We need a small cardboard robot arm with a claw, moved by hobby servos, for the student club's demo table. Visitors should steer it live by hand, without typing, and see how every joint works. It has to pick a foam block, about 30 mm across and 20 g, off the table in front of it and hold it out at arm's length, 230 mm from the axis it turns on. It should sweep at least 150 degrees. It runs for an evening at a time in a dry room, with pauses.

The base with all its electronics must fit on 350 x 400 mm of table; the arm may stick out over the front. Parked, it goes on a shelf with 250 mm of height. We already have the controller, an Uno-pattern board of 68.6 x 53.3 mm, and a half-size breadboard of 54.6 x 82.6 mm, so use those. The servos get a 5 V supply of 20 W at most. There are 9 and 12 V adapters for the controllers lying around the room, and nobody must be able to kill the servos by plugging one of those in. Anyone at the table must be able to stop all the motors at once.

We're making one this year, and it has to be cheap. The student workshop that builds it is a card-cutting shop with a small printer. They stock solid card only, up to 3 mm, and there's no money for any mould or special tool. One person should be able to put it together with a glue gun and small hand tools, and swap a burnt-out servo later.

# The design

**What the arm has to hold up**

The hard case is the block held out level at full stretch. I need 230 mm; I take 96 mm from shoulder to elbow and 162 mm from elbow to grip, 258 mm in all. That gives the fingers some spare length.

I estimate 30 g for forearm and claw together, and 27 g for the upper link with its servo. At the shoulder the block asks 0.196 N x 0.258 m = 0.051 N m, the forearm and claw 0.055 (30 g at about 186 mm) and the link 0.018 (27 g at about 70 mm). Together that is about 0.12 N m. At the elbow it is 0.032 + 0.026 = 0.058 N m.

A hobby servo's stall torque is no holding torque. I count a third of it as lasting. An ordinary micro servo stalls at 0.18 N m and so lasts at 0.06: only 0.002 over the elbow's estimate, half of what the shoulder needs. The shoulder therefore gets a coreless micro servo of 0.4 N m, which lasts at 0.13 and fits the same 23.3 x 12.7 window. The other three stay ordinary.

**Where the motors go**

Each servo sits in its own joint and carries the next link on its horn. The alternative is to keep the elbow servo down in the column and drive the elbow by a pushrod. That would take 12 g off the link, worth only 0.012 N m at the shoulder, and would add two pivots running in card. Direct drive wins, and visitors can see it work.

The shoulder stands 190 mm above the table and the upper link hangs from it. With the shoulder 100 mm lower, the hanging link would run into the box. Parked, the link leans 21 degrees forward and the forearm points 23 degrees below level. The forearm's tail then stands 4.8 mm off the column, so when the power goes the arm leans on the column.

**A turntable that doesn't hang on a servo shaft**

The full 0.12 N m also tries to tip the turret. On the servo's own 11.6 mm collar that would be 0.12 / 0.0058 = 21 N at the edge. So a 68 mm thrust plate under the disc runs on PTFE tape, stuck on a stack of three 3 mm risers. The load at its rim is 0.12 / 0.034 = 3.5 N; turret, arm and block weigh 1.3 N of that, and the horn's screw holds down the other 2.2 N, through the glue under the base servo's ears. With friction of 0.1 the drag is 0.012 N m, against 0.06 from the base servo.

The stack of card, tape and glue won't come out to a tenth of a millimetre. The base horn therefore lies in about 1 mm of hot glue on the disc and is screwed down while the glue is soft. That leaves no gap and no preload.

**Card, and how thick**

For a single arm, every flat piece is laser-cut from solid card, with no tool to pay for. What only lies flat is 1 mm: base sheets, control card and pad. Box, disc, column and moving finger are 1.5 mm. Links, risers, claw shelves and fixed finger are 3 mm, since bending stiffness goes with the cube of thickness and 3 mm is eight times as stiff as 1.5. Tabs 12 mm wide in slots with 0.2 mm of play locate the walls, so the glue holds them but doesn't have to position them.

The box is 126 mm square and 35 mm high. Its back is open, because the base servo's lead and the supply wires leave there. The column is four walls of 32 x 160 mm. A 3 mm seat backs the right wall round the shoulder servo, and four rubber bands pass over the servo's ears and squeeze the column together. The upper link hangs on one side only, so its head is doubled to 6 mm round the horn. The elbow servo points inward, which brings the forearm back within the column's width.

**The claw**

Two moving fingers would need a second pivot and gear teeth in card. One moving finger against a fixed one needs neither. The claw servo stands in two shelves on the forearm. Their tabs pass through the forearm and on through the fixed finger, so the grip doesn't peel a glued face.

At stall the tips press with 0.18 / 0.085 = 2.1 N; lastingly with 0.7 N. A 0.2 N block held between two faces then needs friction of only 0.14, and a rubber band wound on the fixed finger helps. The fixed finger sees 2.1 N x 70 mm on a section 23 x 3 mm, about 4 MPa.

This card takes about 2 % of strain before it cracks, so a sharp crease is out. The 3 mm finger is damped and bent at R70 (1.5 / 71.5 = 2.1 %), the 1.5 mm one at R40. The first is just over the limit: if a damped trial strip cracks, it must be bent as two 1.5 mm layers.

**Controls and power**

A thumb joystick steers base and shoulder, and two knobs set elbow and claw. Four knobs would also work, but two hands can't turn four at once. The controls lie on a card at the side. Controller and breadboard sit behind the arm in a PLA tray, the one printed piece, because it needs screw bosses and a fence.

At stall the servos draw 0.7 + 1.6 + 0.8 + 0.7 = 3.8 A, or 19 W at 5 V. A breadboard contact takes 2 A, so three pairs of wires share the current at 1.3 A each. The supply socket has a 2.5 mm pin, which a 2.1 mm plug from the controllers' adapters won't go over. A rocker switch beside it cuts all four servos, and a resettable fuse sits between the two. The controller runs from USB, and the two supplies share only the ground.

The elbow and claw leads are lengthened. They drop into the open top of the column, make a slack loop there and leave by a 10 x 7 mm hole low in the rear wall. The loop holds 65 mm of spare length; I estimate that the joints draw up to 42 mm, to be tested.

**Putting it together, and getting back in**

1. Glue the sheets, fit socket, switch and fuse in their wall, then close the box and glue the base servo into the lid.
2. Add pad, risers and glide tape, lay on the turntable and screw the base horn into its soft glue.
3. Build the column round the shoulder servo, band it and stand it in the disc's slots.
4. Build link, forearm and claw on the bench, screw them on, then mount boards and controls and wire them.

Each servo is driven to its middle before it goes in. The shoulder servo ends 2.3 mm short of the column's axis, so a 200 mm PH0 driver still reaches the base horn's screw from above. With the turret off, the base servo comes up through the 60 mm hole in pad and risers once its glue is cut.

**Check against the brief**

- Reach of 230 mm: met, 258 mm at full stretch.
- 20 g at full reach: not shown. The shoulder uses 0.12 of 0.13 N m and the elbow 0.058 of 0.06, on estimated masses. The parts have to be weighed; if the sum then fails, the forearm must get lighter. Warming over an evening is to be tested.
- Picking off the table: met only in a ring about 175 to 195 mm from the turning axis. Closer in, the link would have to swing back toward the column; further out, the arm is straight. The high shoulder causes this, and it stays open: the club has to say whether a marked arc will do, or shoulder and links must be laid out anew.
- 30 mm block: met for opening, 37 mm at the tips when parked and more beyond. Grip on foam is to be tested.
- Steering by hand: joystick and knobs are there; the controller's program is still to be written and tested.
- Seeing every joint work: met for shoulder, elbow and claw, which stand open; missed for the base, hidden in box and column, which need windows.
- Sweep of 150 degrees: met at the joint, 180. Whether the wires behind the column follow freely is to be tested.
- Base within 350 x 400 mm: met, 288 x 337 mm.
- Parked height under 250 mm: met, about 215 mm over the leads.
- 5 V and 20 W: met, 19 W with all four servos stalled.
- Wrong adapter: met for 2.1 mm plugs. The room's adapters have to be measured: a 2.5 mm plug would fit, and then the inlet needs an overvoltage cut-off.
- Stop: one switch cuts all four servos, but low in the box wall away from the controls. That anyone can reach it isn't shown; a second one in series is needed beside the controls. There is no brake, so a raised arm is held only by gear friction and may sink; if it drops in a trial, the shoulder needs a spring.
- Servo swap: possible, but glue has to be cut each time, and for the claw servo one of its shelves has to come off too. That shelf is glued through forearm and finger, so it must become a screwed one.
- Assembly by one person: possible, but fuse, supply wires and the lengthened leads need a soldering iron besides the glue gun. Whether that is allowed is a question for the club; if not, they need screw terminals.
- Cheap: not costed; the bought parts have to be priced. There is no tooling, and the stronger servo is used only where the torque demands it.

design.py (build123d, millimetres) builds the pieces and their assembly, and ends with product, the parts list, where each made piece names the folder of its shop programs. Its other words: bodies: what moves as one, the first standing still; joins: how the copies of a body hold; joints: a tree, each at 0 in the pose drawn; holds_by: the pair that keeps a setting, or hand, or load; cables: drawn only; order: each copy with the way it comes from, and how far; show: about six seconds of the product at work; carries: the load of its use; yearly: how many are made in a year; spec: the ratings, loads, sizes and flows of such a product; turn: leaves its place by turning; drives: what moves each axis; tools: tool points with their payload. Part 1 of 3:

FILE: design.py
"""Cardboard servo arm with claw: four micro servos, worked by a joystick and two potentiometers."""
import math
from functools import cache

from build123d import *

# ---------------------------------------------------------------- stock
BOARD = 1.5
SHEET = 1
T = 2 * BOARD  # for the links and what else carries the arm in bending
TAB, TAB_PLAY = 12, 0.2  # tabs that locate a wall in its slots
TAPE = 0.2
PITCH = 2.54  # headers, plugs and breadboard
UPRIGHT = (Align.CENTER, Align.CENTER, Align.MIN)
HANGING = (Align.CENTER, Align.CENTER, Align.MAX)
CORNER = (Align.MIN, Align.MIN, Align.MIN)
ALONG_X = (Align.MIN, Align.CENTER, Align.CENTER)

# ---------------------------------------------------------------- micro servo, SG90 size; z = 0 under the ears
CASE_L, CASE_W = 22.8, 12.2
CASE_UP, CASE_DOWN = 6.8, 15.9
AXIS_FROM_END = 6.1  # the lead leaves at this end, +x
CASE_MID = AXIS_FROM_END - CASE_L / 2
EARS_L, EAR_T, EAR_PITCH, EAR_HOLE = 32.3, 2.5, 27.8, 2
COLLAR_D, COLLAR_TOP = 11.6, 10.8
GEAR_COVER_D, GEAR_COVER_X = 5.6, -6.6
SEAMS = (3.6, -10.2)
LEAD_UP = 4  # from the floor of the case
SPLINE_D, SPLINE_ROOT, SPLINE_TEETH, SPLINE_TOP = 4.8, 4.3, 21, 13.8  # 21-tooth servo spline
STALL = 0.18  # N m
SHOULDER_STALL, SHOULDER_CASE_DOWN = 0.4, 13.7  # the shoulder's is a coreless servo, 23 x 12 x 27.5, for the same seat
SPLINE_SUNK, SPLINE_TAP = 3.5, 5.5
WINDOW, LEAD_NOTCH = (CASE_L + 0.5, CASE_W + 0.5), (1.5, 4.5)  # seat of a micro servo
HUB_D, HUB_FOOT, SCREW_SEAT, HORN_T = 7.2, 11.3, 15, 1.5
HUB_HOLE = HUB_D + 0.3
ARM_REACH, ARM_ROOT_W, ARM_TIP_W, ARM_HOLES = 18, 6, 3.6, (8, 10.5, 13, 15.5)  # the claw's horn
ROUND_HORN_D, ROUND_HORN_BOSS, ROUND_HORN_RING, ROUND_HORN_HOLES = 21, 18.5, 8.3, 10

# ---------------------------------------------------------------- base
SHEET_W, SHEET_L = 208, 204
UNDER_FRONT, CARDS_FRONT, CARDS_REAR = -96, 62, 227  # y of the lower layer's edges
CARD_SPLIT, UNDER_LEFT = -61, 97
CARD_TAB = (28, 88, 235)  # from x, to x, out to y
CONTROL_RIGHT, CONTROL_CUT = -184, (22, 54)
UNDER_RIM = 8  # the lower layer is open inside the box and under the holder
FLOOR = 2 * SHEET
BOX, BOX_H = 126, 35
WALL_H = BOX_H - BOARD
WALL_TABS = (-44, 38)  # uneven, so that a wall goes in one way only
LID_Z = FLOOR + WALL_H
PAD = 104
PAD_Z = LID_Z + BOARD
RISER, RISERS = 70, 3
RISER_HOLE = 60  # in pad and risers: room for the base servo, and for it to come out
RISER_Z = PAD_Z + SHEET
GLIDE_T, GLIDE_Z = 0.25, RISER_Z + RISERS * T
BASE_SERVO_Z = PAD_Z  # its ears lie on the lid
BEAD, SEAM_R, SEAM_SUNK = 2.5, 2, 0.7  # hot glue: fillets, and beads over an edge

# ---------------------------------------------------------------- turret
DISC_D = 96
THRUST_D = 68  # the plate under the disc, which runs on the glide tape
THRUST_Z = GLIDE_Z + GLIDE_T
DISC_Z = THRUST_Z + BOARD
COLUMN_W, COLUMN_H = 32, 160
COLUMN_D = COLUMN_W + 2 * BOARD
COLUMN_Z = DISC_Z + BOARD
HORN_GLUE = BASE_SERVO_Z + HUB_FOOT + T - COLUMN_Z  # 1 under the base horn; it takes up the scatter of the stack
COLUMN_TOP = COLUMN_Z + COLUMN_H
LEAD_HOLE, LEAD_HOLE_UP = (10, 7), 27
SHOULDER_UP = 140
SHOULDER_Z = COLUMN_Z + SHOULDER_UP
SHOULDER_SEAT_L = 38
BAND_W, BAND_T = 2.1, 0.8
BANDS = {"Top": (9.7, 6), "Upper": (7.4, 10), "Lower": (-18, -7), "Bottom": (-20.3, 1)}  # height on the ear from the axis, tilt

# ---------------------------------------------------------------- arm
LINK_L, LINK_W, LINK_HEAD, LINK_FOOT = 96, 37, 22, 25
HEAD_CLIP, FOOT_CLIP = 12, 9
DOUBLER_FOOT = 24
COVER_HOLE = 20  # clears a servo's gear covers
FOREARM_W, FOREARM_TAIL, FOREARM_NOSE, FOREARM_CLIP = 28, 11.5, 105, 10
CLAW_X, CLAW_OUT, CLAW_UP = 96, 14, 6  # claw servo: along the forearm, off its face, above its middle
SHELF_REAR, SHELF_FRONT, SHELF_OUT = -22, 13, 11  # from the claw's axis
SHELF_REAR_CLIP, SHELF_FRONT_CLIP = 4, 8
SHELF_Z = (EAR_T, -11)
SHELF_TABS, SHELF_TAB = (-16, 1.5), 6  # through forearm and fixed finger
CHEEK_L, CHEEK_CLIP = 22, 4
FIXED_AT = (92, 10)  # on the forearm's left face, level with the moving finger
FIXED_W, FIXED_L, FIXED_TIP, FIXED_BEND = 25, 76, 12, 14
FIXED_R = 70  # plain card bears 2 % of strain, and would crack in a crease
FIXED_ROOT = ((-19, 4), (-19, -19), (13, -19), (13, -5), (18, 0))  # lap behind the forearm
FIXED_HEEL = ((21, FIXED_W), (2, 13), (-3, 4))
GRIP_BAND_W, GRIP_TURNS = 3, ((37, 47), (50, 52), (59, 65))  # each turn at the lower and upper edge
JAW_START, JAW_HEADING = (21, -21.5), -19  # the moving finger's wall, from the claw's axis
JAW_ROOT, JAW_TIP, JAW_BEND, JAW_R = 30, 36, 31, 40
JAW_ABOVE, JAW_BELOW, JAW_CHIN = 10, 11, (16, 9)  # from the middle of its rib; the lower corner is cut off
JAW_HORN_ANGLE = -52
RIB_Z = SCREW_SEAT - HORN_T - BOARD
RIB_EDGE = ((81, -30), (53, -39), (27, -33), (5, -22), (-1, -9), (10, -1), (21, -17))
CAP_W, CAP_TAIL, CAP_REACH, CAP_CLIP, CAP_HOLE = 14, 7, 24, 3, 6.5

# ---------------------------------------------------------------- pose
BASE_ANGLE = 6
LINK_ANGLE = 21  # forward of plumb
ELBOW_ANGLE = 46  # up from straight
CLAW_SHUT = 26  # from here until the fingertips meet

# ---------------------------------------------------------------- electronics
HOLDER_AT, HOLDER_W, HOLDER_L, HOLDER_H, HOLDER_FLOOR = (13, 166.5), 162, 107, 6, 2
HOLDER_R, RIM_W, RIM_CHAMFER = 4, 5, 2
HOLDER_Z = SHEET + HOLDER_FLOOR
FENCE_W, FENCE_H, FENCE_PLAY = 1.6, 2.4, 0.3  # round the breadboard
BOSS_D, BOSS_H, BOSS_PILOT = 6.5, 6.5, 2.3
LEDGE, UNO_OPENING = 7, (38, 44)  # the floor is open under both boards
BREADBOARD_AT, BREADBOARD = (-16.5, 165.5), (54.6, 82.6, 9)  # half-size, 400 points
DOVETAIL, DOVETAIL_PITCH = (1.4, 2.4, 4), 56
ROWS, RAIL_PLUS, RAIL_MINUS, SOCKET_DEPTH = 30, 21.3, 23.84, 6.5
PIN, PIN_L, SOCKET = 0.64, 6, 0.6  # square header pin, and the contact that grips it
PLUG_W, PLUG_L = 2.4, 14
PCB = 1.6
UNO_AT = (26, 211)  # the corner by the power jack
UNO_OUTLINE = ((0, 0), (66, 0), (66, 2.5), (68.6, 5.1), (68.6, 37.9), (66, 40.4), (66, 51.8), (64.5, 53.3), (0, 53.3))
UNO_MIDDLE = (36, 26.7)
UNO_HOLES = ((14, 2.5), (66, 35.6), (15.2, 50.8), (66, 7.6))  # Arduino Uno R3 pattern; screws in the first two
UNO_HEADERS = {"power": (27.94, 2.54, 8), "analog": (50.8, 2.54, 6), "high": (18.8, 50.8, 10), "low": (45.72, 50.8, 8)}
HEADER_H = 8.5
POT_X, POT_Y = -159, (197, 162)
POT_D, POT_DEPTH, POT_BUSH, POT_BUSH_L, POT_SHAFT, POT_LEN = 16.5, 8.5, 7, 7, 6, 15
LUG_PITCH, LUG_REACH, LUG_Z, LUG_GRIP, LUG_W = 5, 17.5, -3.5, 3.5, 2.2
CLIP_L, CLIP_W, CLIP_H, CLIP_GAP, CLIP_FAN = 28, 3.2, 4.8, 0.6, 12
BOOT_NOSE = (5, 15, 5, 6.4)  # from, to, width, height
BOOT_BELLY = ((20, 7.4, 8.6), (25, 8.4, 9.4), (31, 7, 7.6), (36, 4, 4), (40, 3.2, 3.2))
BOOT_L = BOOT_BELLY[-1][0]
STICK_AT = (-147, 115)
STICK_BOARD, GIMBAL, GIMBAL_H, STICK_PIVOT = (34, 26), 16, 12, 9  # KY-023
DOME_R, DOME_RIM, THUMB_D, THUMB_TOP, STICK_TILT = 14.5, 6.5, 20, 23, 20
STICK_PIN_X, STICK_PIN_Z = 19, PCB + 1.3
WIRE, LEAD_WIRE, CLIP_WIRE = 1.3, 1.1, 1.6
SPARE_Z, SPARE_R = (120, 135), 5.5  # a slack loop in the column, 65 longer than the straight way
UNO_CHIPS = {"processor": ((42, 17), (7, 7, 1.2)), "USB bridge": ((22, 33), (5, 5, 1)), "motion sensor": ((34, 27), (3, 2.5, 1)),
             "regulator": ((9, 20), (5, 3, 1.6)), "reset button": ((6, 49), (6, 6, 3)), "ICSP header": ((64.5, 27.5), (5, 7.6, 2.5))}
USB_AT, JACK_AT, RADIO_AT, CAPACITORS_AT = (-6.3, 38.1), (-1.8, 7.7), (61, 17), ((18.5, 9.5), (25.5, 9.5))

# ---------------------------------------------------------------- supply of the servos
SUPPLY_Y, SWITCH_Y, PANEL_UP = 42, 10, 16  # socket and switch in the box's left wall
SOLDER_DEPTH = 17  # of the joints on tags and tabs, behind the wall's face
FUSE, FUSE_LEG, FUSE_LEG_L, FUSE_PITCH = (11.4, 11.4, 3), 0.8, 2.5, 5.1
RAIL_CAPACITOR = (6.3, 11)
# 5.5 x 2.5 barrel socket: its pin refuses the 2.1 plug of the controller's 9 and 12 V adapters
DC_PANEL_SOCKET_PIN = 2.45  # centre pin
DC_PANEL_SOCKET_MOUTH = 6.3  # opening for the plug
DC_PANEL_SOCKET_FLANGE = 13.8  # flange diameter
DC_PANEL_SOCKET_FLANGE_H = 2  # flange height
DC_PANEL_SOCKET_NECK = 12  # major diameter of the neck's thread
DC_PANEL_SOCKET_FLATS = 11  # across the neck's two flats
DC_PANEL_SOCKET_LEN = 14  # neck length behind the panel's front
DC_PANEL_SOCKET_DEEP = 10  # depth that the plug enters
DC_PANEL_SOCKET_PANEL = 2  # panel thickness as drawn
DC_PANEL_SOCKET_NUT = 14  # nut, across flats
DC_PANEL_SOCKET_NUT_H = 4.3  # nut height
DC_PANEL_SOCKET_TAGS = [[0, 0], [0, -4], [0, 4]]  # solder tags, as [x, y]: centre pin, sleeve, switch
DC_PANEL_SOCKET_TAG = [2.2, 0.4, 4.5]  # tag: width, thickness, length
ROCKER_SWITCH_L = 21  # rim length, in front of the panel
ROCKER_SWITCH_W = 15  # rim width
ROCKER_SWITCH_RIM = 2  # rim thickness
ROCKER_SWITCH_CUT_L = 19.2  # cut-out length
ROCKER_SWITCH_CUT_W = 13  # cut-out width
ROCKER_SWITCH_PANEL_MIN = 0.8  # thinnest panel
ROCKER_SWITCH_PANEL_MAX = 2.5  # thickest panel
ROCKER_SWITCH_DEPTH = 12.5  # body depth behind the panel's front, without the tabs
ROCKER_SWITCH_TILT = 10  # tilt of the rocker to either side
ROCKER_SWITCH_TAB_W = 4.8  # width of the push-on tabs
ROCKER_SWITCH_TAB_L = 7.5  # length of the tabs
ROCKER_SWITCH_TABS = [[0, 0], [7, 0]]  # tabs' places, x and y

# ---------------------------------------------------------------- tape
COLUMN_TAPE_UP = 90
SIDE_TAPE_X, LEAD_TAPE_X, LEAD_TAPE_W, LEAD_LOOP_X, LEAD_LOOP_W = 15, 44, 18, LINK_L + 4, 8  # down the link
ELBOW_TAPE_X = 12
PAD_TAPES = (((-33, 43.5), 0), ((43.5, -27), 90))  # place, angle
RIM_TAPE_X, SIDE_RIM_TAPE_Y = 60, 22
LONG_TAPE_L, WIRE_TAPE_L, LEAD_WRAP_L, RIBBON_WRAP_L = 44, 18, 16, 34


# ================================================================ helpers
def step(point, length, angle):
    return point[0] + length * math.cos(math.radians(angle)), point[1] + length * math.sin(math.radians(angle))


def clipped(x0, x1, width, tail, nose):
    """A strip along x with its corners cut off."""
    y = width / 2
    half = [(x0, y - tail), (x0 + tail, y), (x1 - nose, y), (x1, y - nose)]
    return list(dict.fromkeys([(a, -b) for a, b in half] + half[::-1]))


def offset_path(path, distance):
    """The path moved to its left, with mitred corners."""
    ways = [(Vector(b) - Vector(a)).normalized() for a, b in zip(path, path[1:])]
    lefts = [Vector(-w.Y, w.X) for w in (ways[0], *ways, ways[-1])]
    return [tuple(Vector(p) + (a + b) * (distance / (1 + a.dot(b))))[:2] for p, a, b in zip(path, lefts, lefts[1:])]


def creased(middle, radius, t):
    """The edge of a card strip along the line middle, with that inside radius in each fold."""
    left, right = offset_path(middle, t / 2), offset_path(middle, -t / 2)
    with BuildSketch() as section:
        Polygon(*right, *left[::-1], align=None)
        for before, at, after, l, r in zip(middle, middle[1:], middle[2:], left[1:], right[1:]):
            turns_left = (Vector(at) - Vector(before)).cross(Vector(after) - Vector(at)).Z > 0
            for corner, size in ((l, radius + t * (not turns_left)), (r, radius + t * turns_left)):
                fillet(section.vertices().sort_by_distance(corner)[0], size)
    return section.sketch


def tab_slots(places, width=TAB, thickness=BOARD):
    """The slots for tabs that stand at these places, each along its x."""
    with BuildSketch() as slots:
        with Locations(*places):
            Rectangle(width + TAB_PLAY, thickness + TAB_PLAY)
    return slots.sketch


def servo_seat():
    """About the servo's axis: the window for its case, and the notch through which its lead goes in."""
    with BuildSketch() as seat:
        with Locations((CASE_MID, 0)):
            Rectangle(*WINDOW)
        with Locations((CASE_MID + WINDOW[0] / 2, 0)):
            Rectangle(*LEAD_NOTCH, align=(Align.MIN, Align.CENTER))
    return seat.sketch


def tape_over(path, width):
    """Tape stuck on a surface whose section, in x and z, is path."""
    with BuildPart() as tape:
        with BuildSketch(Plane.XZ):
            Polygon(*path, *offset_path(path, TAPE)[::-1], align=None)
        extrude(amount=width / 2, both=True)
    return tape.part


def tape_on_wires(length, width, wires_w, wires_h):
    """Tape across wires that run along y."""
    half = [(wires_w / 2, wires_h), (wires_w / 2 + wires_h, 0), (length / 2, 0)]
    return tape_over([(-x, z) for x, z in half[::-1]] + half, width)


def tape_wrap(length, width, height):
    """A turn of tape round something that lies along x."""
    with BuildPart() as wrap:
        with BuildSketch(Plane.YZ):
            RectangleRounded(width + 4 * TAPE, height + 4 * TAPE, 2 * TAPE)
            Rectangle(width, height, mode=Mode.SUBTRACT)
        extrude(amount=length / 2, both=True)
    return wrap.part


def spline_section():
    with BuildSketch() as section:
        Polygon(*[step((0, 0), (SPLINE_ROOT if k % 2 else SPLINE_D) / 2, 180 * k / SPLINE_TEETH) for k in range(2 * SPLINE_TEETH)], align=None)
    return section.sketch


# ================================================================ base, cut from card
WALL_LINE = (BOX - BOARD) / 2
SIDE_TAB_PLACES = [Pos(side * WALL_LINE, y) * Rot(0, 0, 90) for side in (-1, 1) for y in WALL_TABS]
WALL_TAB_PLACES = [*SIDE_TAB_PLACES, *[Pos(x, -WALL_LINE) for x in WALL_TABS]]


@cache
def make_under_sheet():
    """Doubles the base sheet, and runs on behind it under the holder."""
    with BuildPart() as sheet:
        with BuildSketch():
            Polygon((-SHEET_W / 2, UNDER_FRONT), (UNDER_LEFT, UNDER_FRONT), (UNDER_LEFT, CARDS_REAR), (CARD_SPLIT, CARDS_REAR),
                    (CARD_SPLIT, CARDS_FRONT), (-SHEET_W / 2, CARDS_FRONT), align=None)
            with Locations((CARD_TAB[0], CARDS_REAR)):
                Rectangle(CARD_TAB[1] - CARD_TAB[0], CARD_TAB[2] - CARDS_REAR, align=Align.MIN)
            Rectangle(BOX - 2 * UNDER_RIM, BOX - 2 * UNDER_RIM, mode=Mode.SUBTRACT)
            with Locations(((CARD_SPLIT + UNDER_LEFT) / 2, HOLDER_AT[1])):
                Rectangle(UNDER_LEFT - CARD_SPLIT - 2 * UNDER_RIM, HOLDER_L - 2 * UNDER_RIM, mode=Mode.SUBTRACT)
        extrude(amount=SHEET)
        extrude(tab_slots(WALL_TAB_PLACES), amount=SHEET, mode=Mode.SUBTRACT)
    return sheet.part


@cache
def make_control_card():
    with BuildPart() as card:
        with BuildSketch():
            Polygon((CARD_SPLIT, CARDS_FRONT), (CARD_SPLIT, CARDS_REAR), (CONTROL_RIGHT, CARDS_REAR),
                    (CONTROL_RIGHT, CARDS_FRONT + CONTROL_CUT[1]), (CONTROL_RIGHT + CONTROL_CUT[0], CARDS_FRONT), align=None)
        extrude(amount=SHEET)
    return card.part


@cache
def make_base_sheet():
    with BuildPart() as sheet:
        Box(SHEET_W, SHEET_L, SHEET, align=UPRIGHT)
        extrude(tab_slots(WALL_TAB_PLACES), amount=SHEET, mode=Mode.SUBTRACT)
    return sheet.part


def box_wall(length, head):
    """Its tabs go down through both sheets, and up by head into the lid."""
    with BuildPart() as wall:
        with BuildSketch():
            Rectangle(length, WALL_H, align=(Align.CENTER, Align.MIN))
            with Locations(*[(x, -FLOOR) for x in WALL_TABS]):
                Rectangle(TAB, FLOOR + WALL_H + head, align=(Align.CENTER, Align.MIN))
        extrude(amount=BOARD)
    return wall.part


@cache
def make_box_side():
    return box_wall(BOX, BOARD)


@cache
def make_box_front():
    return box_wall(BOX - 2 * BOARD, 0)


@cache
def make_box_supply_side():
    """The left wall, with the cut-outs for socket and switch."""
    with BuildPart() as wall:
        add(box_wall(BOX, BOARD))
        with BuildSketch():
            with Locations((SUPPLY_Y, PANEL_UP)):
                Circle(DC_PANEL_SOCKET_NECK / 2 + 0.1)
                Rectangle(2 * DC_PANEL_SOCKET_NECK, DC_PANEL_SOCKET_FLATS + 0.2, mode=Mode.INTERSECT)
            with Locations((SWITCH_Y, PANEL_UP)):
                Rectangle(ROCKER_SWITCH_CUT_L, ROCKER_SWITCH_CUT_W)
        extrude(amount=BOARD, mode=Mode.SUBTRACT)
    return wall.part


@cache
def make_box_lid():
    """Carries the base servo and, round it, the turret's thrust bearing."""
    with BuildPart() as lid:
        Box(BOX, BOX, BOARD, align=UPRIGHT)
        extrude(tab_slots(SIDE_TAB_PLACES), amount=BOARD, mode=Mode.SUBTRACT)
        extrude(Rot(0, 0, 90) * servo_seat(), amount=BOARD, mode=Mode.SUBTRACT)
    return lid.part


def holed_square(size, thickness):
    with BuildPart() as square:
        with BuildSketch():
            Rectangle(size, size)
            Circle(RISER_HOLE / 2, mode=Mode.SUBTRACT)
        extrude(amount=thickness)
    return square.part


@cache
def make_pad():
    return holed_square(PAD, SHEET)


@cache
def make_riser():
    """A stack of these takes the turret's weight and tilt."""
    return holed_square(RISER, T)


# ================================================================ turret, cut from card
COLUMN_TAB_PLACES = [*[Pos(0, side * (COLUMN_D - BOARD) / 2) for side in (-1, 1)], *[Pos(side * (COLUMN_W - BOARD) / 2, 0) * Rot(0, 0, 90) for side in (-1, 1)]]


def turntable_layer(diameter, hole):
    with BuildPart() as layer:
        Cylinder(diameter / 2, BOARD, align=UPRIGHT)
        Hole(hole / 2)
        extrude(tab_slots(COLUMN_TAB_PLACES), amount=BOARD, mode=Mode.SUBTRACT)
    return layer.part


@cache
def make_disc():
    """The base horn lies on top of it, and its hub centres it."""
    return turntable_layer(DISC_D, HUB_HOLE)


@cache
def make_thrust_plate():
    return turntable_layer(THRUST_D, COVER_HOLE)


@cache
def make_column_wall():
    """Front and left; the tab goes through disc and thrust plate."""
    with BuildPart() as wall:
        with BuildSketch():
            Rectangle(COLUMN_W, COLUMN_H, align=(Align.CENTER, Align.MIN))
            Rectangle(TAB, COLUMN_Z - THRUST_Z, align=(Align.CENTER, Align.MAX))
        extrude(amount=BOARD)
    return wall.part


@cache
def make_column_rear():
    with BuildPart() as wall:
        add(make_column_wall())
        with Locations((0, LEAD_HOLE_UP)):
            Box(*LEAD_HOLE, BOARD, align=UPRIGHT, mode=Mode.SUBTRACT)
    return wall.part


@cache
def make_column_right():
    with BuildPart() as wall:
        add(make_column_wall())
        extrude(Pos(0, SHOULDER_UP) * Rot(0, 0, 90) * servo_seat(), amount=BOARD, mode=Mode.SUBTRACT)
    return wall.part


@cache
def make_shoulder_seat():
    """Backs the right wall round the shoulder servo, from the front wall to the rear one."""
    with BuildPart() as seat:
        with Locations((CASE_MID, 0)):
            Box(SHOULDER_SEAT_L, COLUMN_W, T, align=UPRIGHT)
        extrude(servo_seat(), amount=T, mode=Mode.SUBTRACT)
    return seat.part


# ================================================================ arm and claw, cut from card
@cache
def make_upper_link():
    with BuildPart() as link:
        with BuildSketch():
            Polygon(*clipped(-LINK_HEAD, LINK_L + LINK_FOOT, LINK_W, HEAD_CLIP, FOOT_CLIP), align=None)
            Circle(HUB_HOLE / 2, mode=Mode.SUBTRACT)
        extrude(amount=T)
        extrude(Pos(LINK_L, 0) * Rot(0, 0, 180) * servo_seat(), amount=T, mode=Mode.SUBTRACT)
    return link.part


@cache
def make_link_doubler():
    with BuildPart() as doubler:
        with BuildSketch():
            Polygon(*clipped(-LINK_HEAD, DOUBLER_FOOT, LINK_W, HEAD_CLIP, 0), align=None)
            Circle(COVER_HOLE / 2, mode=Mode.SUBTRACT)
        extrude(amount=T)
    return doubler.part


SHELF_SLOTS = [(CLAW_X + x, CLAW_UP + z + T / 2) for x in SHELF_TABS for z in SHELF_Z]  # along the forearm, above its middle


@cache
def make_forearm():
    """The short tail swings 3 degrees clear of the column, and leans on it when the power is off; -y is up."""
    with BuildPart() as forearm:
        with BuildSketch():
            Polygon(*clipped(-FOREARM_TAIL, FOREARM_NOSE, FOREARM_W, FOREARM_CLIP, T), align=None)
            Circle(HUB_HOLE / 2, mode=Mode.SUBTRACT)
        extrude(amount=T)
        extrude(tab_slots([(x, -up) for x, up in SHELF_SLOTS], SHELF_TAB, T), amount=T, mode=Mode.SUBTRACT)
    return forearm.part


@cache
def make_claw_shelf():
    """Two of these hold the claw servo off the forearm; their tabs tie it to the fixed finger, so that the grip peels no face."""
    with BuildPart() as shelf:
        with BuildSketch():
            Polygon((SHELF_REAR, CLAW_OUT), (SHELF_REAR, SHELF_REAR_CLIP - SHELF_OUT), (SHELF_REAR + SHELF_REAR_CLIP, -SHELF_OUT),
                    (SHELF_FRONT - SHELF_FRONT_CLIP, -SHELF_OUT), (SHELF_FRONT, SHELF_FRONT_CLIP - SHELF_OUT), (SHELF_FRONT, CLAW_OUT), align=None)
            with Locations(*[(x, CLAW_OUT) for x in SHELF_TABS]):
                Rectangle(SHELF_TAB, 2 * T, align=(Align.CENTER, Align.MIN))
        extrude(amount=T)
        extrude(servo_seat(), amount=T, mode=Mode.SUBTRACT)
    return shelf.part


@cache
def make_claw_cheek():
    with BuildPart() as cheek:
        with BuildSketch():
            Polygon(*clipped(0, CHEEK_L, SHELF_Z[0] + T - SHELF_Z[1], 0, CHEEK_CLIP), align=None)
        extrude(amount=BOARD)
    return cheek.part


FIXED_PATH = ((FIXED_ROOT[0][0], -T / 2), (FIXED_L, -T / 2), step((FIXED_L, -T / 2), FIXED_TIP, FIXED_BEND))


def fixed_finger_outline(end):
    with BuildSketch() as outline:
        Polygon(*FIXED_ROOT, (end, 0), (end, FIXED_W), *FIXED_HEEL, align=None)
        add(tab_slots([(x - FIXED_AT[0], up - FIXED_AT[1]) for x, up in SHELF_SLOTS], SHELF_TAB, T), mode=Mode.SUBTRACT)
    return outline.sketch


@cache
def make_fixed_finger():
    """A strip on edge, with its tip bent toward the other finger."""
    with BuildPart() as finger:
        extrude(Plane.XZ * creased(FIXED_PATH, FIXED_R, T), amount=FIXED_W, both=True)
        extrude(fixed_finger_outline(FIXED_L + 2 * FIXED_TIP), amount=FIXED_TIP, both=True, mode=Mode.INTERSECT)
    return finger.part


JAW_KNEE = step(JAW_START, JAW_ROOT, JAW_HEADING)
JAW_PATH = (JAW_START, JAW_KNEE, step(JAW_KNEE, JAW_TIP, JAW_HEADING + JAW_BEND))


@cache
def make_moving_finger():
    """The curved gripping wall."""
    with BuildPart() as finger:
        extrude(Plane.XY.offset(-JAW_BELOW) * creased(JAW_PATH, JAW_R, BOARD), amount=JAW_ABOVE + JAW_BELOW, dir=(0, 0, 1))
        with BuildSketch(Plane(Pos(*JAW_PATH[-1], -JAW_BELOW) * Rot(0, 0, JAW_HEADING + JAW_BEND) * Rot(90, 0, 0))):
            Polygon((-JAW_CHIN[0], 0), (0, 0), (0, JAW_CHIN[1]), align=None)
        extrude(amount=T, both=True, mode=Mode.SUBTRACT)
    return finger.part


@cache
def make_finger_rib():
    """Runs from the horn along the back of the moving finger."""
    start, knee, tip = offset_path(JAW_PATH, -BOARD / 2)
    with BuildPart() as rib:
        with BuildSketch() as outline:
            Polygon(tip, knee, start, offset_path(JAW_PATH, BOARD / 2)[0], *RIB_EDGE[::-1], align=None)
            fillet(outline.vertices().sort_by_distance(knee)[0], JAW_R + BOARD)
            fillet([outline.vertices().sort_by_distance(p)[0] for p in RIB_EDGE[1:3]], JAW_R / 2)
        extrude(amount=BOARD)
    return rib.part


@cache
def make_finger_cap():
    with BuildPart() as cap:
        with BuildSketch():
            Polygon(*clipped(-CAP_TAIL, CAP_REACH, CAP_W, CAP_CLIP, 0), align=None)
            Circle(CAP_HOLE / 2, mode=Mode.SUBTRACT)
        extrude(amount=BOARD)
    return cap.part


# ================================================================ holder, printed
def uno_on_holder(u, v):
    return UNO_AT[0] + v - HOLDER_AT[0], UNO_AT[1] - u - HOLDER_AT[1]


@cache
def make_holder():
    """The tray for controller and breadboard."""
    seat = BREADBOARD[0] + 2 * FENCE_PLAY, BREADBOARD[1] + 2 * FENCE_PLAY
    with BuildPart() as holder:
        with BuildSketch():
            RectangleRounded(HOLDER_W, HOLDER_L, HOLDER_R)
        extrude(amount=HOLDER_H)
        chamfer(holder.edges().group_by(Axis.Z)[-1], RIM_CHAMFER)
        with BuildSketch(Plane.XY.offset(HOLDER_FLOOR)):
            RectangleRounded(HOLDER_W - 2 * RIM_W, HOLDER_L - 2 * RIM_W, HOLDER_R / 2)
        extrude(amount=HOLDER_H, mode=Mode.SUBTRACT)
        with BuildSketch(Plane.XY.offset(HOLDER_FLOOR)):
            with Locations((BREADBOARD_AT[0] - HOLDER_AT[0], BREADBOARD_AT[1] - HOLDER_AT[1])):
                RectangleRounded(seat[0] + 2 * FENCE_W, seat[1] + 2 * FENCE_W, FENCE_W)
                Rectangle(*seat, mode=Mode.SUBTRACT)
        extrude(amount=FENCE_H)
        with BuildSketch():
            with Locations((BREADBOARD_AT[0] - HOLDER_AT[0], BREADBOARD_AT[1] - HOLDER_AT[1])):
                RectangleRounded(seat[0] - 2 * LEDGE, seat[1] - 2 * LEDGE, HOLDER_R)
            with Locations(uno_on_holder(*UNO_MIDDLE)):
                RectangleRounded(*UNO_OPENING, HOLDER_R)
        extrude(amount=HOLDER_FLOOR, mode=Mode.SUBTRACT)
        with Locations(*[(*uno_on_holder(*hole), HOLDER_FLOOR) for hole in UNO_HOLES]):
            Cylinder(BOSS_D / 2, BOSS_H, align=UPRIGHT)
        with Locations(*[(*uno_on_holder(*hole), HOLDER_FLOOR + BOSS_H) for hole in UNO_HOLES[:2]]):
            Hole(BOSS_PILOT / 2)
    return holder.part


# ================================================================ servos, bought
def servo_case(down):
    with BuildPart() as case:
        with BuildSketch(Plane.XY.offset(-down)):
            with Locations((CASE_MID, 0)):
                RectangleRounded(CASE_L, CASE_W, 0.6)
        extrude(amount=down + CASE_UP)
        chamfer(case.edges().group_by(Axis.Z)[0], 0.4)
        with BuildSketch(*[Plane.XY.offset(z) for z in SEAMS]):  # between lid, middle and floor
            with Locations((CASE_MID, 0)):
                Rectangle(CASE_L + 1, CASE_W + 1)
                Rectangle(CASE_L - 0.5, CASE_W - 0.5, mode=Mode.SUBTRACT)
        extrude(amount=0.25, mode=Mode.SUBTRACT)
        with BuildSketch():
            with Locations((CASE_MID, 0)):
                RectangleRounded(EARS_L, CASE_W, 0.3)
                with GridLocations(EAR_PITCH, 0, 2, 1):
                    Circle(EAR_HOLE / 2, mode=Mode.SUBTRACT)
        extrude(amount=EAR_T)
        with BuildSketch(Plane.XY.offset(CASE_UP)):
            Circle(COLLAR_D / 2)
            with Locations((GEAR_COVER_X, 0)):
                Circle(GEAR_COVER_D / 2)
        extrude(amount=COLLAR_TOP - CASE_UP)
        with Locations((0, 0, COLLAR_TOP)):
            Hole(SPLINE_D / 2 + 0.05, SPLINE_SUNK)
        with Locations((CASE_MID, 0, -down)):  # the four case screws
            with GridLocations(CASE_L - 3.6, CASE_W - 3.6, 2, 2):
                Cylinder(1, 0.6, align=UPRIGHT, mode=Mode.SUBTRACT)
        with Locations((AXIS_FROM_END, 0, LEAD_UP - down)):  # where the lead comes out
            Box(3, 3 * LEAD_WIRE + 0.6, LEAD_WIRE + 0.6, mode=Mode.SUBTRACT)
    return case.part


@cache
def make_servo_case():
    return servo_case(CASE_DOWN)


@cache
def make_shoulder_servo_case():
    """Ends 2.3 short of the column's axis, so that a PH0 driver, 200 long, passes it to the base horn's screw."""
    return servo_case(SHOULDER_CASE_DOWN)


@cache
def make_servo_output():
    with BuildPart() as output:
        with Locations((0, 0, COLLAR_TOP - SPLINE_SUNK)):
            Cylinder(SPLINE_D / 2, HUB_FOOT - COLLAR_TOP + SPLINE_SUNK, align=UPRIGHT)
        extrude(Plane.XY.offset(HUB_FOOT) * spline_section(), amount=SPLINE_TOP - HUB_FOOT)
        with Locations((0, 0, SPLINE_TOP)):
            Hole(1, SPLINE_TAP)  # M2
    return output.part


def horn_hub(top):
    with BuildPart() as hub:
        with Locations((0, 0, HUB_FOOT)):
            Cylinder(HUB_D / 2, top - HUB_FOOT, align=UPRIGHT)
        extrude(Plane.XY.offset(HUB_FOOT) * spline_section(), amount=SPLINE_TOP - HUB_FOOT, mode=Mode.SUBTRACT)
        Cylinder(1.1, top, align=UPRIGHT, mode=Mode.SUBTRACT)
    return hub.part


ARM_END = ARM_REACH - ARM_TIP_W / 2
ARM_OUTLINE = ((0, -ARM_ROOT_W / 2), (ARM_END, -ARM_TIP_W / 2), (ARM_END, ARM_TIP_W / 2), (0, ARM_ROOT_W / 2))


@cache
def make_claw_horn():
    with BuildPart() as horn:
        with BuildSketch(Plane.XY.offset(SCREW_SEAT - HORN_T)):
            Polygon(*ARM_OUTLINE, align=None)
            with Locations((ARM_END, 0)):
                Circle(ARM_TIP_W / 2)
            with Locations(*[(x, 0) for x in ARM_HOLES]):
                Circle(0.5, mode=Mode.SUBTRACT)
            Circle(HUB_D / 2 - 0.5, mode=Mode.SUBTRACT)
        extrude(amount=HORN_T)
        add(horn_hub(SCREW_SEAT))
    return horn.part


@cache
def make_round_horn():
    with BuildPart() as horn:
        with BuildSketch(Plane.XY.offset(HUB_FOOT + T)):
            Circle(ROUND_HORN_D / 2)
            Circle(HUB_D / 2 - 0.5, mode=Mode.SUBTRACT)
            with PolarLocations(ROUND_HORN_RING, ROUND_HORN_HOLES):
                Circle(0.5, mode=Mode.SUBTRACT)
        extrude(amount=HORN_T)
        add(horn_hub(ROUND_HORN_BOSS))
        with Locations((0, 0, ROUND_HORN_BOSS)):
            Hole(2.2, ROUND_HORN_BOSS - SCREW_SEAT)
    return horn.part


def pan_screw(d, length, head_d, head_h, point):
    with BuildPart() as screw:
        Cylinder(head_d / 2, head_h, align=UPRIGHT)
        fillet(screw.edges().sort_by(Axis.Z)[-1], head_h / 2)
        with Locations((0, 0, -length)):
            Cylinder(d / 2, length, align=UPRIGHT)
        chamfer(screw.edges().sort_by(Axis.Z)[0], point)
        with Locations((0, 0, head_h)):
            for angle in (0, 90):
                Box(d, d / 4, head_h, rotation=(0, 0, angle), mode=Mode.SUBTRACT)
    return screw.part


@cache
def make_horn_screw():
    return pan_screw(2, 6, 4, 1.6, 0.25)  # ISO 7045 M2x6


@cache
def make_board_screw():
    return pan_screw(2.9, 9.5, 5.5, 2.4, 1)  # tapping screw 2.9x9.5


# ================================================================ boards and controls, bought
@cache
def make_controller_board():
    with BuildPart() as board:
        with BuildSketch():
            Polygon(*UNO_OUTLINE, align=None)
            with Locations(*UNO_HOLES):
                Circle(1.6, mode=Mode.SUBTRACT)
        extrude(amount=PCB)
        for at, size in UNO_CHIPS.values():  # the smallest parts are left off
            with Locations((*at, PCB)):
                Box(*size, align=UPRIGHT)
        with Locations((*UNO_CHIPS["ICSP header"][0], PCB)):
            with GridLocations(PITCH, PITCH, 2, 3):
                Box(PIN, PIN, HEADER_H, align=UPRIGHT)
    return board.part


@cache
def make_header(pins):
    with BuildPart() as header:
        with Locations(((pins - 1) * PITCH / 2, 0, 0)):
            Box(pins * PITCH, PITCH, HEADER_H, align=UPRIGHT)
        with Locations(*[(k * PITCH, 0, HEADER_H - SOCKET_DEPTH) for k in range(pins)]):
            Box(SOCKET, SOCKET, SOCKET_DEPTH, align=UPRIGHT, mode=Mode.SUBTRACT)
    return header.part


@cache
def make_usb_socket():
    with BuildPart() as socket:  # USB 2.0 type B
        Box(16.3, 12, 10.9, align=(Align.MIN, Align.CENTER, Align.MIN))
        with BuildSketch(Plane.YZ):
            with Locations((0, 5.6)):
                Polygon((-4.2, -3.9), (4.2, -3.9), (4.2, 2.4), (2.7, 3.9), (-2.7, 3.9), (-4.2, 2.4), align=None)
                Rectangle(5.6, 3.2, mode=Mode.SUBTRACT)
        extrude(amount=9, mode=Mode.SUBTRACT)
    return socket.part


@cache
def make_power_jack():
    with BuildPart() as jack:  # 5.5 x 2.1 barrel socket
        Box(3.5, 9, 11, align=(Align.MIN, Align.CENTER, Align.MIN))
        with BuildSketch(Plane.YZ):
            Rectangle(8, 6.5, align=(Align.CENTER, Align.MIN))
            with Locations((0, 6.5)):
                Circle(4)
        extrude(amount=12.6)
        with BuildSketch(Plane.YZ):
            with Locations((0, 6.5)):
                Circle(3.15)
                Circle(1, mode=Mode.SUBTRACT)
        extrude(amount=9.5, mode=Mode.SUBTRACT)
    return jack.part


@cache
def make_dc_panel_socket_body():
    with BuildPart() as body:
        Cylinder(DC_PANEL_SOCKET_NECK / 2, DC_PANEL_SOCKET_LEN, align=(Align.CENTER, Align.CENTER, Align.MAX))
        Box(DC_PANEL_SOCKET_NECK, DC_PANEL_SOCKET_FLATS, 2 * DC_PANEL_SOCKET_LEN, mode=Mode.INTERSECT)  # two flats keep it from turning
        Cylinder(DC_PANEL_SOCKET_FLANGE / 2, DC_PANEL_SOCKET_FLANGE_H, align=(Align.CENTER, Align.CENTER, Align.MIN))
        chamfer(body.edges().group_by(Axis.Z)[-1], 0.5)
        with Locations((0, 0, DC_PANEL_SOCKET_FLANGE_H)):
            Cylinder(DC_PANEL_SOCKET_MOUTH / 2, DC_PANEL_SOCKET_DEEP, align=(Align.CENTER, Align.CENTER, Align.MAX), mode=Mode.SUBTRACT)
    return body.part


@cache
def make_dc_panel_socket_metal():
    wide, thick, long = DC_PANEL_SOCKET_TAG
    with BuildPart() as metal:
        with Locations((0, 0, DC_PANEL_SOCKET_FLANGE_H - DC_PANEL_SOCKET_DEEP)):
            Cylinder(DC_PANEL_SOCKET_PIN / 2, DC_PANEL_SOCKET_DEEP - 1, align=(Align.CENTER, Align.CENTER, Align.MIN))
        fillet(metal.edges().group_by(Axis.Z)[-1], 0.3 * DC_PANEL_SOCKET_PIN)
        for x, y in DC_PANEL_SOCKET_TAGS:
            with Locations((x, y, -DC_PANEL_SOCKET_LEN - long / 2)):
                Box(wide, thick, long)
            with Locations(Location((x, y, -DC_PANEL_SOCKET_LEN - 0.65 * long), (90, 0, 0))):
                Cylinder(0.28 * wide, 2, mode=Mode.SUBTRACT)  # wire eye
    return metal.part


@cache
def make_dc_panel_socket_nut():
    with BuildPart() as nut:
        with BuildSketch(Plane.XY.offset(-DC_PANEL_SOCKET_PANEL)):
            RegularPolygon(DC_PANEL_SOCKET_NUT / 2, 6, major_radius=False, rotation=30)
            Circle(DC_PANEL_SOCKET_NECK / 2 + 0.02, mode=Mode.SUBTRACT)
        extrude(amount=-DC_PANEL_SOCKET_NUT_H)
    return nut.part


@cache
def make_rocker_switch_housing():
    with BuildPart() as housing:
        with Locations((0, 0, ROCKER_SWITCH_RIM / 2)):
            Box(ROCKER_SWITCH_L, ROCKER_SWITCH_W, ROCKER_SWITCH_RIM)
        fillet(housing.edges().filter_by(Axis.Z), 1)
        chamfer(housing.faces().sort_by(Axis.Z)[-1].edges(), 0.5)
        with Locations((0, 0, -ROCKER_SWITCH_DEPTH / 2)):
            Box(ROCKER_SWITCH_CUT_L - 0.3, ROCKER_SWITCH_CUT_W - 0.3, ROCKER_SWITCH_DEPTH)
        with BuildSketch(Plane.XZ):  # snap wedges at both ends; their slopes take every panel thickness
            end = ROCKER_SWITCH_CUT_L / 2 - 0.2
            Polygon((end, -ROCKER_SWITCH_PANEL_MIN), (end + 0.75, -ROCKER_SWITCH_PANEL_MAX - 0.4), (end, -ROCKER_SWITCH_DEPTH * 0.65), align=None)
            mirror(about=Plane.YZ)
        extrude(amount=ROCKER_SWITCH_CUT_W * 0.22, both=True)
        with Locations((0, 0, -2.5 - ROCKER_SWITCH_L / 10)):  # well for the rocker
            Box(ROCKER_SWITCH_CUT_L - 2.3, ROCKER_SWITCH_CUT_W - 1.7, ROCKER_SWITCH_L, align=(Align.CENTER, Align.CENTER, Align.MIN), mode=Mode.SUBTRACT)
        with Locations(Location((0, 0, ROCKER_SWITCH_RIM / 2), (90, 0, 0))):
            Cylinder(0.65, ROCKER_SWITCH_CUT_W - 0.8, mode=Mode.SUBTRACT)  # the rocker's pivots snap in here
        with Locations(*[(x, y, -ROCKER_SWITCH_DEPTH - ROCKER_SWITCH_TAB_L / 2) for x, y in ROCKER_SWITCH_TABS]):
            Box(0.8, ROCKER_SWITCH_TAB_W, ROCKER_SWITCH_TAB_L)
        with Locations(*[Location((x, y, -ROCKER_SWITCH_DEPTH - ROCKER_SWITCH_TAB_L * 0.6), (0, 90, 0)) for x, y in ROCKER_SWITCH_TABS]):
            Cylinder(ROCKER_SWITCH_TAB_W / 7, 2, mode=Mode.SUBTRACT)
    return housing.part


@cache
def make_rocker_switch_rocker():
    r, slope = ROCKER_SWITCH_CUT_L / 2 - 1.3, math.tan(math.radians(ROCKER_SWITCH_TILT))
    top = ROCKER_SWITCH_RIM / 2 + 0.3  # height of the V's bottom above the pivot
    with BuildPart() as level:
        with BuildSketch(Plane.XZ):
            Circle(r)
            Polygon((0, top), (r, top + r * slope), (r, -2), (-r, -2), (-r, top + r * slope), align=None, mode=Mode.INTERSECT)
        extrude(amount=ROCKER_SWITCH_CUT_W / 2 - 1, both=True)
        with Locations(Location((0, 0, 0), (90, 0, 0))):
            Cylinder(0.6, ROCKER_SWITCH_CUT_W - 0.9)
        with BuildSketch(Plane(Location((0.55 * r, 0, top + 0.55 * r * slope), (0, -ROCKER_SWITCH_TILT, 0)))):
            Rectangle(r * 0.4, 0.6)  # I: on
        extrude(amount=-0.2, mode=Mode.SUBTRACT)
        with BuildSketch(Plane(Location((-0.55 * r, 0, top + 0.55 * r * slope), (0, ROCKER_SWITCH_TILT, 0)))):
            Circle(r * 0.2)  # O: off
            Circle(r * 0.2 - 0.5, mode=Mode.SUBTRACT)
        extrude(amount=-0.2, mode=Mode.SUBTRACT)
    with BuildPart() as rocker:
        with Locations(Location((0, 0, ROCKER_SWITCH_RIM / 2), (0, -ROCKER_SWITCH_TILT, 0))):
            add(level.part)
    return rocker.part


FUSE_SPAN = SUPPLY_Y + DC_PANEL_SOCKET_TAG[0] / 2 - SWITCH_Y - ROCKER_SWITCH_TABS[1][0] - 0.4


@cache
def make_fuse():
    """Its legs are bent apart: one lies along the switch's tab, the other on the socket's tag; they are drawn square"""
    with BuildPart() as fuse:
        with BuildSketch():
            with Locations((0, FUSE_LEG_L)):
                RectangleRounded(*FUSE[:2], 1.5, align=(Align.CENTER, Align.MIN))
        extrude(amount=FUSE[2] / 2, both=True)
        with BuildSketch():
            Rectangle(FUSE_SPAN, FUSE_LEG, align=(Align.CENTER, Align.MIN))
            Rectangle(FUSE_PITCH + FUSE_LEG, FUSE_LEG_L, align=(Align.CENTER, Align.MIN))
            Rectangle(FUSE_PITCH - FUSE_LEG, FUSE_LEG_L, align=(Align.CENTER, Align.MIN), mode=Mode.SUBTRACT)
        extrude(amount=FUSE_LEG / 2, both=True)
        with Locations((-FUSE_SPAN / 2, 0, -FUSE_LEG / 2)):
            Box(FUSE_LEG, FUSE_LEG, ROCKER_SWITCH_TAB_W, align=CORNER)
    return fuse.part


@cache
def make_rail_capacitor():
    with BuildPart() as capacitor:
        Cylinder(RAIL_CAPACITOR[0] / 2, RAIL_CAPACITOR[1], align=UPRIGHT)
        fillet(capacitor.edges().sort_by(Axis.Z)[-1], 0.4)
        with GridLocations(PITCH, 0, 2, 1):  # its legs are drawn square
            Box(PIN, PIN, PIN_L, align=HANGING)
    return capacitor.part


@cache
def make_radio_module():
    with BuildPart() as module:
        Box(14, 10, 0.8, align=UPRIGHT)
        with Locations((-2, 0, 0.8)):
            Box(9, 9, 1.5, align=UPRIGHT)
    return module.part


@cache
def make_capacitor():
    with BuildPart() as capacitor:
        Cylinder(3.15, 5.4, align=UPRIGHT)
        fillet(capacitor.edges().sort_by(Axis.Z)[-1], 0.4)
    return capacitor.part


@cache
def make_breadboard():
    width, length, height = BREADBOARD
    rail_rows = [k for k in range(-14, 15) if (k + 15) % 6]
    with BuildPart() as board:
        Box(width, length, height, align=UPRIGHT)
        with Locations((0, 0, height)):
            Box(2.4, length - 4, 4, mode=Mode.SUBTRACT)  # the channel under a chip
            with GridLocations(2 * RAIL_PLUS - 7, 0, 2, 1):
                Box(0.4, length, 1, mode=Mode.SUBTRACT)  # where the rails clip on
        with Locations((-(width + DOVETAIL[0]) / 2, 0, height / 2 + 0.5)):  # the lugs that join it to another board
            with GridLocations(0, DOVETAIL_PITCH, 1, 2):
                Box(*DOVETAIL)
        with BuildSketch(Plane.XY.offset(height)):
            with GridLocations(7 * PITCH, 0, 2, 1):
                with GridLocations(PITCH, PITCH, 5, ROWS):
                    Rectangle(SOCKET, SOCKET)
            with Locations(*[(side * x, k * PITCH) for side in (1, -1) for x in (RAIL_PLUS, RAIL_MINUS) for k in rail_rows]):
                Rectangle(SOCKET, SOCKET)
        extrude(amount=-SOCKET_DEPTH, mode=Mode.SUBTRACT)
    return board.part


@cache
def make_joystick_board():
    with BuildPart() as board:
        with BuildSketch():
            RectangleRounded(*STICK_BOARD, 1.5)
            with GridLocations(STICK_BOARD[0] - 7.5, STICK_BOARD[1] - 6, 2, 2):
                Circle(1.5, mode=Mode.SUBTRACT)
        extrude(amount=PCB)
        with Locations((0, -GIMBAL / 2 - 1.75, PCB)):  # the two potentiometers
            Box(10, 3.5, 9.5, align=UPRIGHT)
        with Locations((GIMBAL / 2 + 1.75, 0, PCB)):
            Box(3.5, 10, 9.5, align=UPRIGHT)
        with Locations((0, GIMBAL / 2 + 2.4, PCB)):  # push switch
            Box(8, 4.8, 5, align=UPRIGHT)
        with Locations((STICK_PIN_X - 5, 0, STICK_PIN_Z)):  # angled header
            Box(5, 5 * PITCH, 2 * (STICK_PIN_Z - PCB), align=ALONG_X)
            with GridLocations(0, PITCH, 1, 5):
                Box(5 + PIN_L, PIN, PIN, align=ALONG_X)
    return board.part


@cache
def make_joystick_gimbal():
    with BuildPart() as gimbal:
        with BuildSketch(Plane.XY.offset(PCB)):
            RectangleRounded(GIMBAL, GIMBAL, 1)
        extrude(amount=GIMBAL_H)
        chamfer(gimbal.edges().group_by(Axis.Z)[-1], 0.6)
        with BuildSketch(Plane.YZ.offset(-GIMBAL / 2)):  # the end of the yoke's pivot
            with Locations((0, STICK_PIVOT)):
                Circle(2.2)
                Circle(0.9, mode=Mode.SUBTRACT)
        extrude(amount=-0.8)
        with Locations((0, 0, STICK_PIVOT)):
            Sphere(4.05, mode=Mode.SUBTRACT)
            Cone(2, 5.5, 6, align=UPRIGHT, mode=Mode.SUBTRACT)
    return gimbal.part


@cache
def make_joystick_thumb():
    rim = lambda r: (math.sqrt(r * r - DOME_RIM ** 2), DOME_RIM)
    with BuildPart() as thumb:
        with BuildSketch(Plane.XZ):
            with BuildLine():
                ball, inside, neck = (1.8, math.sqrt(16 - 1.8 ** 2)), (1.8, math.sqrt((DOME_R - 1.2) ** 2 - 1.8 ** 2)), (5, math.sqrt(DOME_R ** 2 - 25))
                ThreePointArc((0, -4), (4, 0), ball)
                Line(ball, inside)
                RadiusArc(inside, rim(DOME_R - 1.2), DOME_R - 1.2)
                Line(rim(DOME_R - 1.2), rim(DOME_R))
                RadiusArc(rim(DOME_R), neck, -DOME_R)
                Polyline(neck, (5, THUMB_TOP - 6), (THUMB_D / 2 - 1.5, THUMB_TOP - 5))
                ThreePointArc((THUMB_D / 2 - 1.5, THUMB_TOP - 5), (THUMB_D / 2, THUMB_TOP - 3.5), (THUMB_D / 2 - 1.5, THUMB_TOP - 1.6))
                TangentArc((0, THUMB_TOP), (THUMB_D / 2 - 1.5, THUMB_TOP - 1.6), tangent=(1, 0))
                Line((0, THUMB_TOP), (0, -4))
            make_face()
        revolve(axis=Axis.Z)
    return thumb.part

@cache
def make_potentiometer_body():
    with BuildPart() as body:
        with Locations((0, 0, -POT_DEPTH)):
            Cylinder(POT_D / 2, POT_DEPTH, align=UPRIGHT)
        fillet(body.edges().sort_by(Axis.Z)[0], 0.8)
        with BuildSketch(Plane.XY.offset(LUG_Z + PIN / 2)):  # the edge of the track's board, between can and bearing plate
            Circle(POT_D / 2)
            Circle(POT_D / 2 - 0.4, mode=Mode.SUBTRACT)
        extrude(amount=1.4, mode=Mode.SUBTRACT)
        with PolarLocations(POT_D / 2 - 0.9, 4, start_angle=45):  # the can's tabs, folded over the plate
            with Locations((0, 0, 0.4)):
                Box(2, 2.4, 0.4 - LUG_Z, align=HANGING)
        with Locations((0, 0, LUG_Z + 1)):  # the track's board, with the lugs riveted under it
            Box(LUG_REACH - 5, 3 * LUG_PITCH - 1, 1.4, align=ALONG_X)
        with Locations((LUG_REACH - 7, 0, LUG_Z)):
            with GridLocations(0, LUG_PITCH, 1, 3):
                Cylinder(1.3, 2.1, align=UPRIGHT)
        with Locations((0, 0, LUG_Z)):  # each lug ends in a board pin, which a jumper's socket takes; it is drawn square
            with GridLocations(0, LUG_PITCH, 1, 3):
                Box(LUG_REACH - LUG_GRIP, LUG_W, PIN, align=ALONG_X)
                Box(LUG_REACH, PIN, PIN, align=ALONG_X)
        Cylinder(POT_BUSH / 2, POT_BUSH_L, align=UPRIGHT)
        Cylinder(POT_BUSH / 2 + 2, 1.5, align=UPRIGHT)
        with Locations((0, POT_D / 2 - 0.7, 0)):  # locating tab
            Box(2.4, 0.9, 1.5, align=UPRIGHT)
        with Locations((0, 0, POT_BUSH_L)):
            Hole(POT_SHAFT / 2 + 0.05, POT_BUSH_L + 1.5)
    return body.part


@cache
def make_potentiometer_shaft():
    with BuildPart() as shaft:
        with Locations((0, 0, -1.5)):
            Cylinder(POT_SHAFT / 2, POT_LEN + 1.5, align=UPRIGHT)
        chamfer(shaft.edges().sort_by(Axis.Z)[-1], 0.5)
        with BuildSketch(Plane.XY.offset(POT_LEN)):  # split, with 18 teeth
            Rectangle(1, 2 * POT_SHAFT)
            with PolarLocations(POT_SHAFT / 2, 18, start_angle=10):
                Rectangle(0.5, 0.4)
        extrude(amount=-7, mode=Mode.SUBTRACT)
    return shaft.part


# ================================================================ plugs and clips, bought
def plug_housing(ways, sockets):
    with BuildPart() as housing:
        Box(PLUG_L, (ways - 1) * PITCH + PLUG_W, PLUG_W, align=ALONG_X)
        with BuildSketch(Plane.YZ.offset(PLUG_L)):  # the wires' mouths
            with GridLocations(PITCH, 0, ways, 1):
                Rectangle(1.7, 1.7)
        extrude(amount=-3, mode=Mode.SUBTRACT)
        if sockets:
            with GridLocations(0, PITCH, 1, ways):
                Box(SOCKET_DEPTH, SOCKET, SOCKET, align=ALONG_X, mode=Mode.SUBTRACT)
    return housing.part


@cache
def make_jumper_plug():
    with BuildPart() as plug:
        add(plug_housing(1, False))
        Box(PIN_L, PIN, PIN, align=(Align.MAX, Align.CENTER, Align.CENTER))
    return plug.part


@cache
def make_servo_plug():
    return plug_housing(3, True)


@cache
def make_ribbon_plug():
    return plug_housing(5, True)


@cache
def make_lug_socket():
    """A jumper's socket, pushed on a potentiometer's pin."""
    return plug_housing(1, True)


@cache
def make_clip_jaws():
    nose = BOOT_NOSE[0]  # hinge, spring and teeth are left off
    half = [(0, CLIP_GAP / 2), (0, 1), (nose, CLIP_H / 2), (CLIP_L, CLIP_H / 2)]
    with BuildPart() as jaws:
        with BuildSketch(Plane.XZ):
            Polygon(*half[::-1], (2 * nose, CLIP_GAP / 2), (2 * nose, -CLIP_GAP / 2), *[(x, -z) for x, z in half], align=None)
        extrude(amount=CLIP_W / 2, both=True)
    return jaws.part


@cache
def make_clip_boot():
    start, end, width, height = BOOT_NOSE
    with BuildPart() as boot:
        for x, w, h in ((end, width, height), *BOOT_BELLY):
            with BuildSketch(Plane.YZ.offset(x)):
                RectangleRounded(w, h, 0.3 * w if x == end else 0.42 * w)
        loft(ruled=True)
        with BuildSketch(Plane.YZ.offset(start)):
            RectangleRounded(width, height, 0.3 * width)
        extrude(amount=end - start)
        Box(CLIP_L, CLIP_W, CLIP_H, align=ALONG_X, mode=Mode.SUBTRACT)
        with BuildSketch(Plane.YZ):
            Circle(CLIP_WIRE / 2 + 0.2)
        extrude(amount=BOOT_L, mode=Mode.SUBTRACT)
    return boot.part


# ================================================================ rubber bands, hot glue and tape, bought
@cache
def make_column_band(tilt):
    """Runs round the column and over one ear of the shoulder servo; z = 0 on the ear."""
    x, y = COLUMN_W / 2, COLUMN_D / 2
    hull = ((x, -y), (x, y), (-x, y), (-x - EAR_T, CASE_W / 2), (-x - EAR_T, -CASE_W / 2), (-x, -y))
    with BuildPart() as band:
        with BuildSketch():
            Polygon(*hull, align=None)
            offset(amount=BAND_T)
            Polygon(*hull, align=None, mode=Mode.SUBTRACT)
        extrude(amount=COLUMN_W / 2, both=True)
        with Locations((-x - EAR_T, 0, 0)):
            Box(3 * COLUMN_W, 2 * COLUMN_D, BAND_W, rotation=(0, tilt, 0), mode=Mode.INTERSECT)
    return band.part


@cache
def make_grip_band():
    """Three turns round the fixed finger."""
    low, high = -BAND_T, FIXED_W + BAND_T
    backs = [(GRIP_TURNS[(k + 1) % 3][0], GRIP_TURNS[k][1]) for k in range(3)]
    with BuildPart() as band:
        for turns, way in ((GRIP_TURNS, 1), (backs, -1)):
            with BuildSketch(Plane.XY.offset(-T / 2)):
                for a, b in turns:
                    Polygon((a - GRIP_BAND_W / 2, low), (a + GRIP_BAND_W / 2, low), (b + GRIP_BAND_W / 2, high), (b - GRIP_BAND_W / 2, high), align=None)
            extrude(amount=way * (T / 2 + BAND_T))
        with Locations((0, 0, -T)):
            Box(FIXED_L, FIXED_W, T, align=CORNER, mode=Mode.SUBTRACT)
    return band.part


def foot_bead(width, depth):
    with BuildPart() as bead:
        with BuildSketch():
            RectangleRounded(width + 2 * BEAD, depth + 2 * BEAD, 1.2 * BEAD)
        extrude(amount=BEAD)
        fillet(bead.edges().group_by(Axis.Z)[-1], 0.8 * BEAD)
        Box(width, depth, BEAD, align=UPRIGHT, mode=Mode.SUBTRACT)
    return bead.part


@cache
def make_box_glue_bead():
    with BuildPart() as bead:
        add(foot_bead(BOX, BOX))
        split(bisect_by=Plane.XZ.offset(-BOX / 2))  # the back is open
    return bead.part


@cache
def make_column_glue_bead():
    return foot_bead(COLUMN_W, COLUMN_D)


@cache
def make_servo_glue_bead():
    """Round a servo's case; at shoulder and elbow on the side of the card away from its ears, so that the card is held between the two."""
    return foot_bead(CASE_L, CASE_W)


def seam_bead(length):
    """Along z, over an edge whose card lies toward -x and -y."""
    with BuildPart() as bead:
        with BuildSketch():
            with Locations((-SEAM_SUNK, -SEAM_SUNK)):
                Circle(SEAM_R)
            Rectangle(2 * SEAM_R, 2 * SEAM_R, align=Align.MAX, mode=Mode.SUBTRACT)
        extrude(amount=length / 2, both=True)
    return bead.part


@cache
def make_lid_glue_bead():
    return seam_bead(BOX)


@cache
def make_corner_glue_bead():
    return seam_bead(BOX_H - 2 * (BEAD + SEAM_SUNK))


@cache
def make_horn_glue():
    """The base horn is screwed down into it while it is soft and the turntable lies on the glide tape: no gap is left, and no preload."""
    with BuildPart() as glue:
        Cylinder(ROUND_HORN_D / 2, HORN_GLUE, align=UPRIGHT)
        Hole(HUB_D / 2)
    return glue.part


@cache
def make_finger_glue():
    """Fills the gap between rib and cap, round the arm of the horn."""
    with BuildPart() as fill:
        with BuildSketch(Plane.XY.offset(SCREW_SEAT - HORN_T)):
            with Locations((CAP_TAIL, 0)):
                Rectangle(CAP_REACH - CAP_TAIL - 1, CAP_W - 2, align=(Align.MIN, Align.CENTER))
            Polygon(*ARM_OUTLINE, align=None, mode=Mode.SUBTRACT)
            with Locations((ARM_END, 0)):
                Circle(ARM_TIP_W / 2, mode=Mode.SUBTRACT)
        extrude(amount=HORN_T)
    return fill.part


@cache
def make_glide_tape():
    """Stuck on the top riser and trimmed to it. With friction of 0.1, the loaded arm's tilt of 0.12 N m drags with 0.012 N m."""
    return holed_square(RISER, GLIDE_T)


def edge_tape(leg, thickness, width):
    """Folded round an edge that lies along y at x = 0; the outer face is z = 0."""
    return tape_over(((-leg, 0), (0, 0), (0, -thickness), (-leg * 0.7, -thickness)), width)


@cache
def make_crown_tape():
    with BuildPart() as tape:
        add(edge_tape(11, 2 * T, 16))
        with Locations((-CROWN, 0, 0)):
            Cylinder(ROUND_HORN_D / 2, T, mode=Mode.SUBTRACT)
    return tape.part


@cache
def make_side_tape():
    return edge_tape(10, 2 * T, 17)
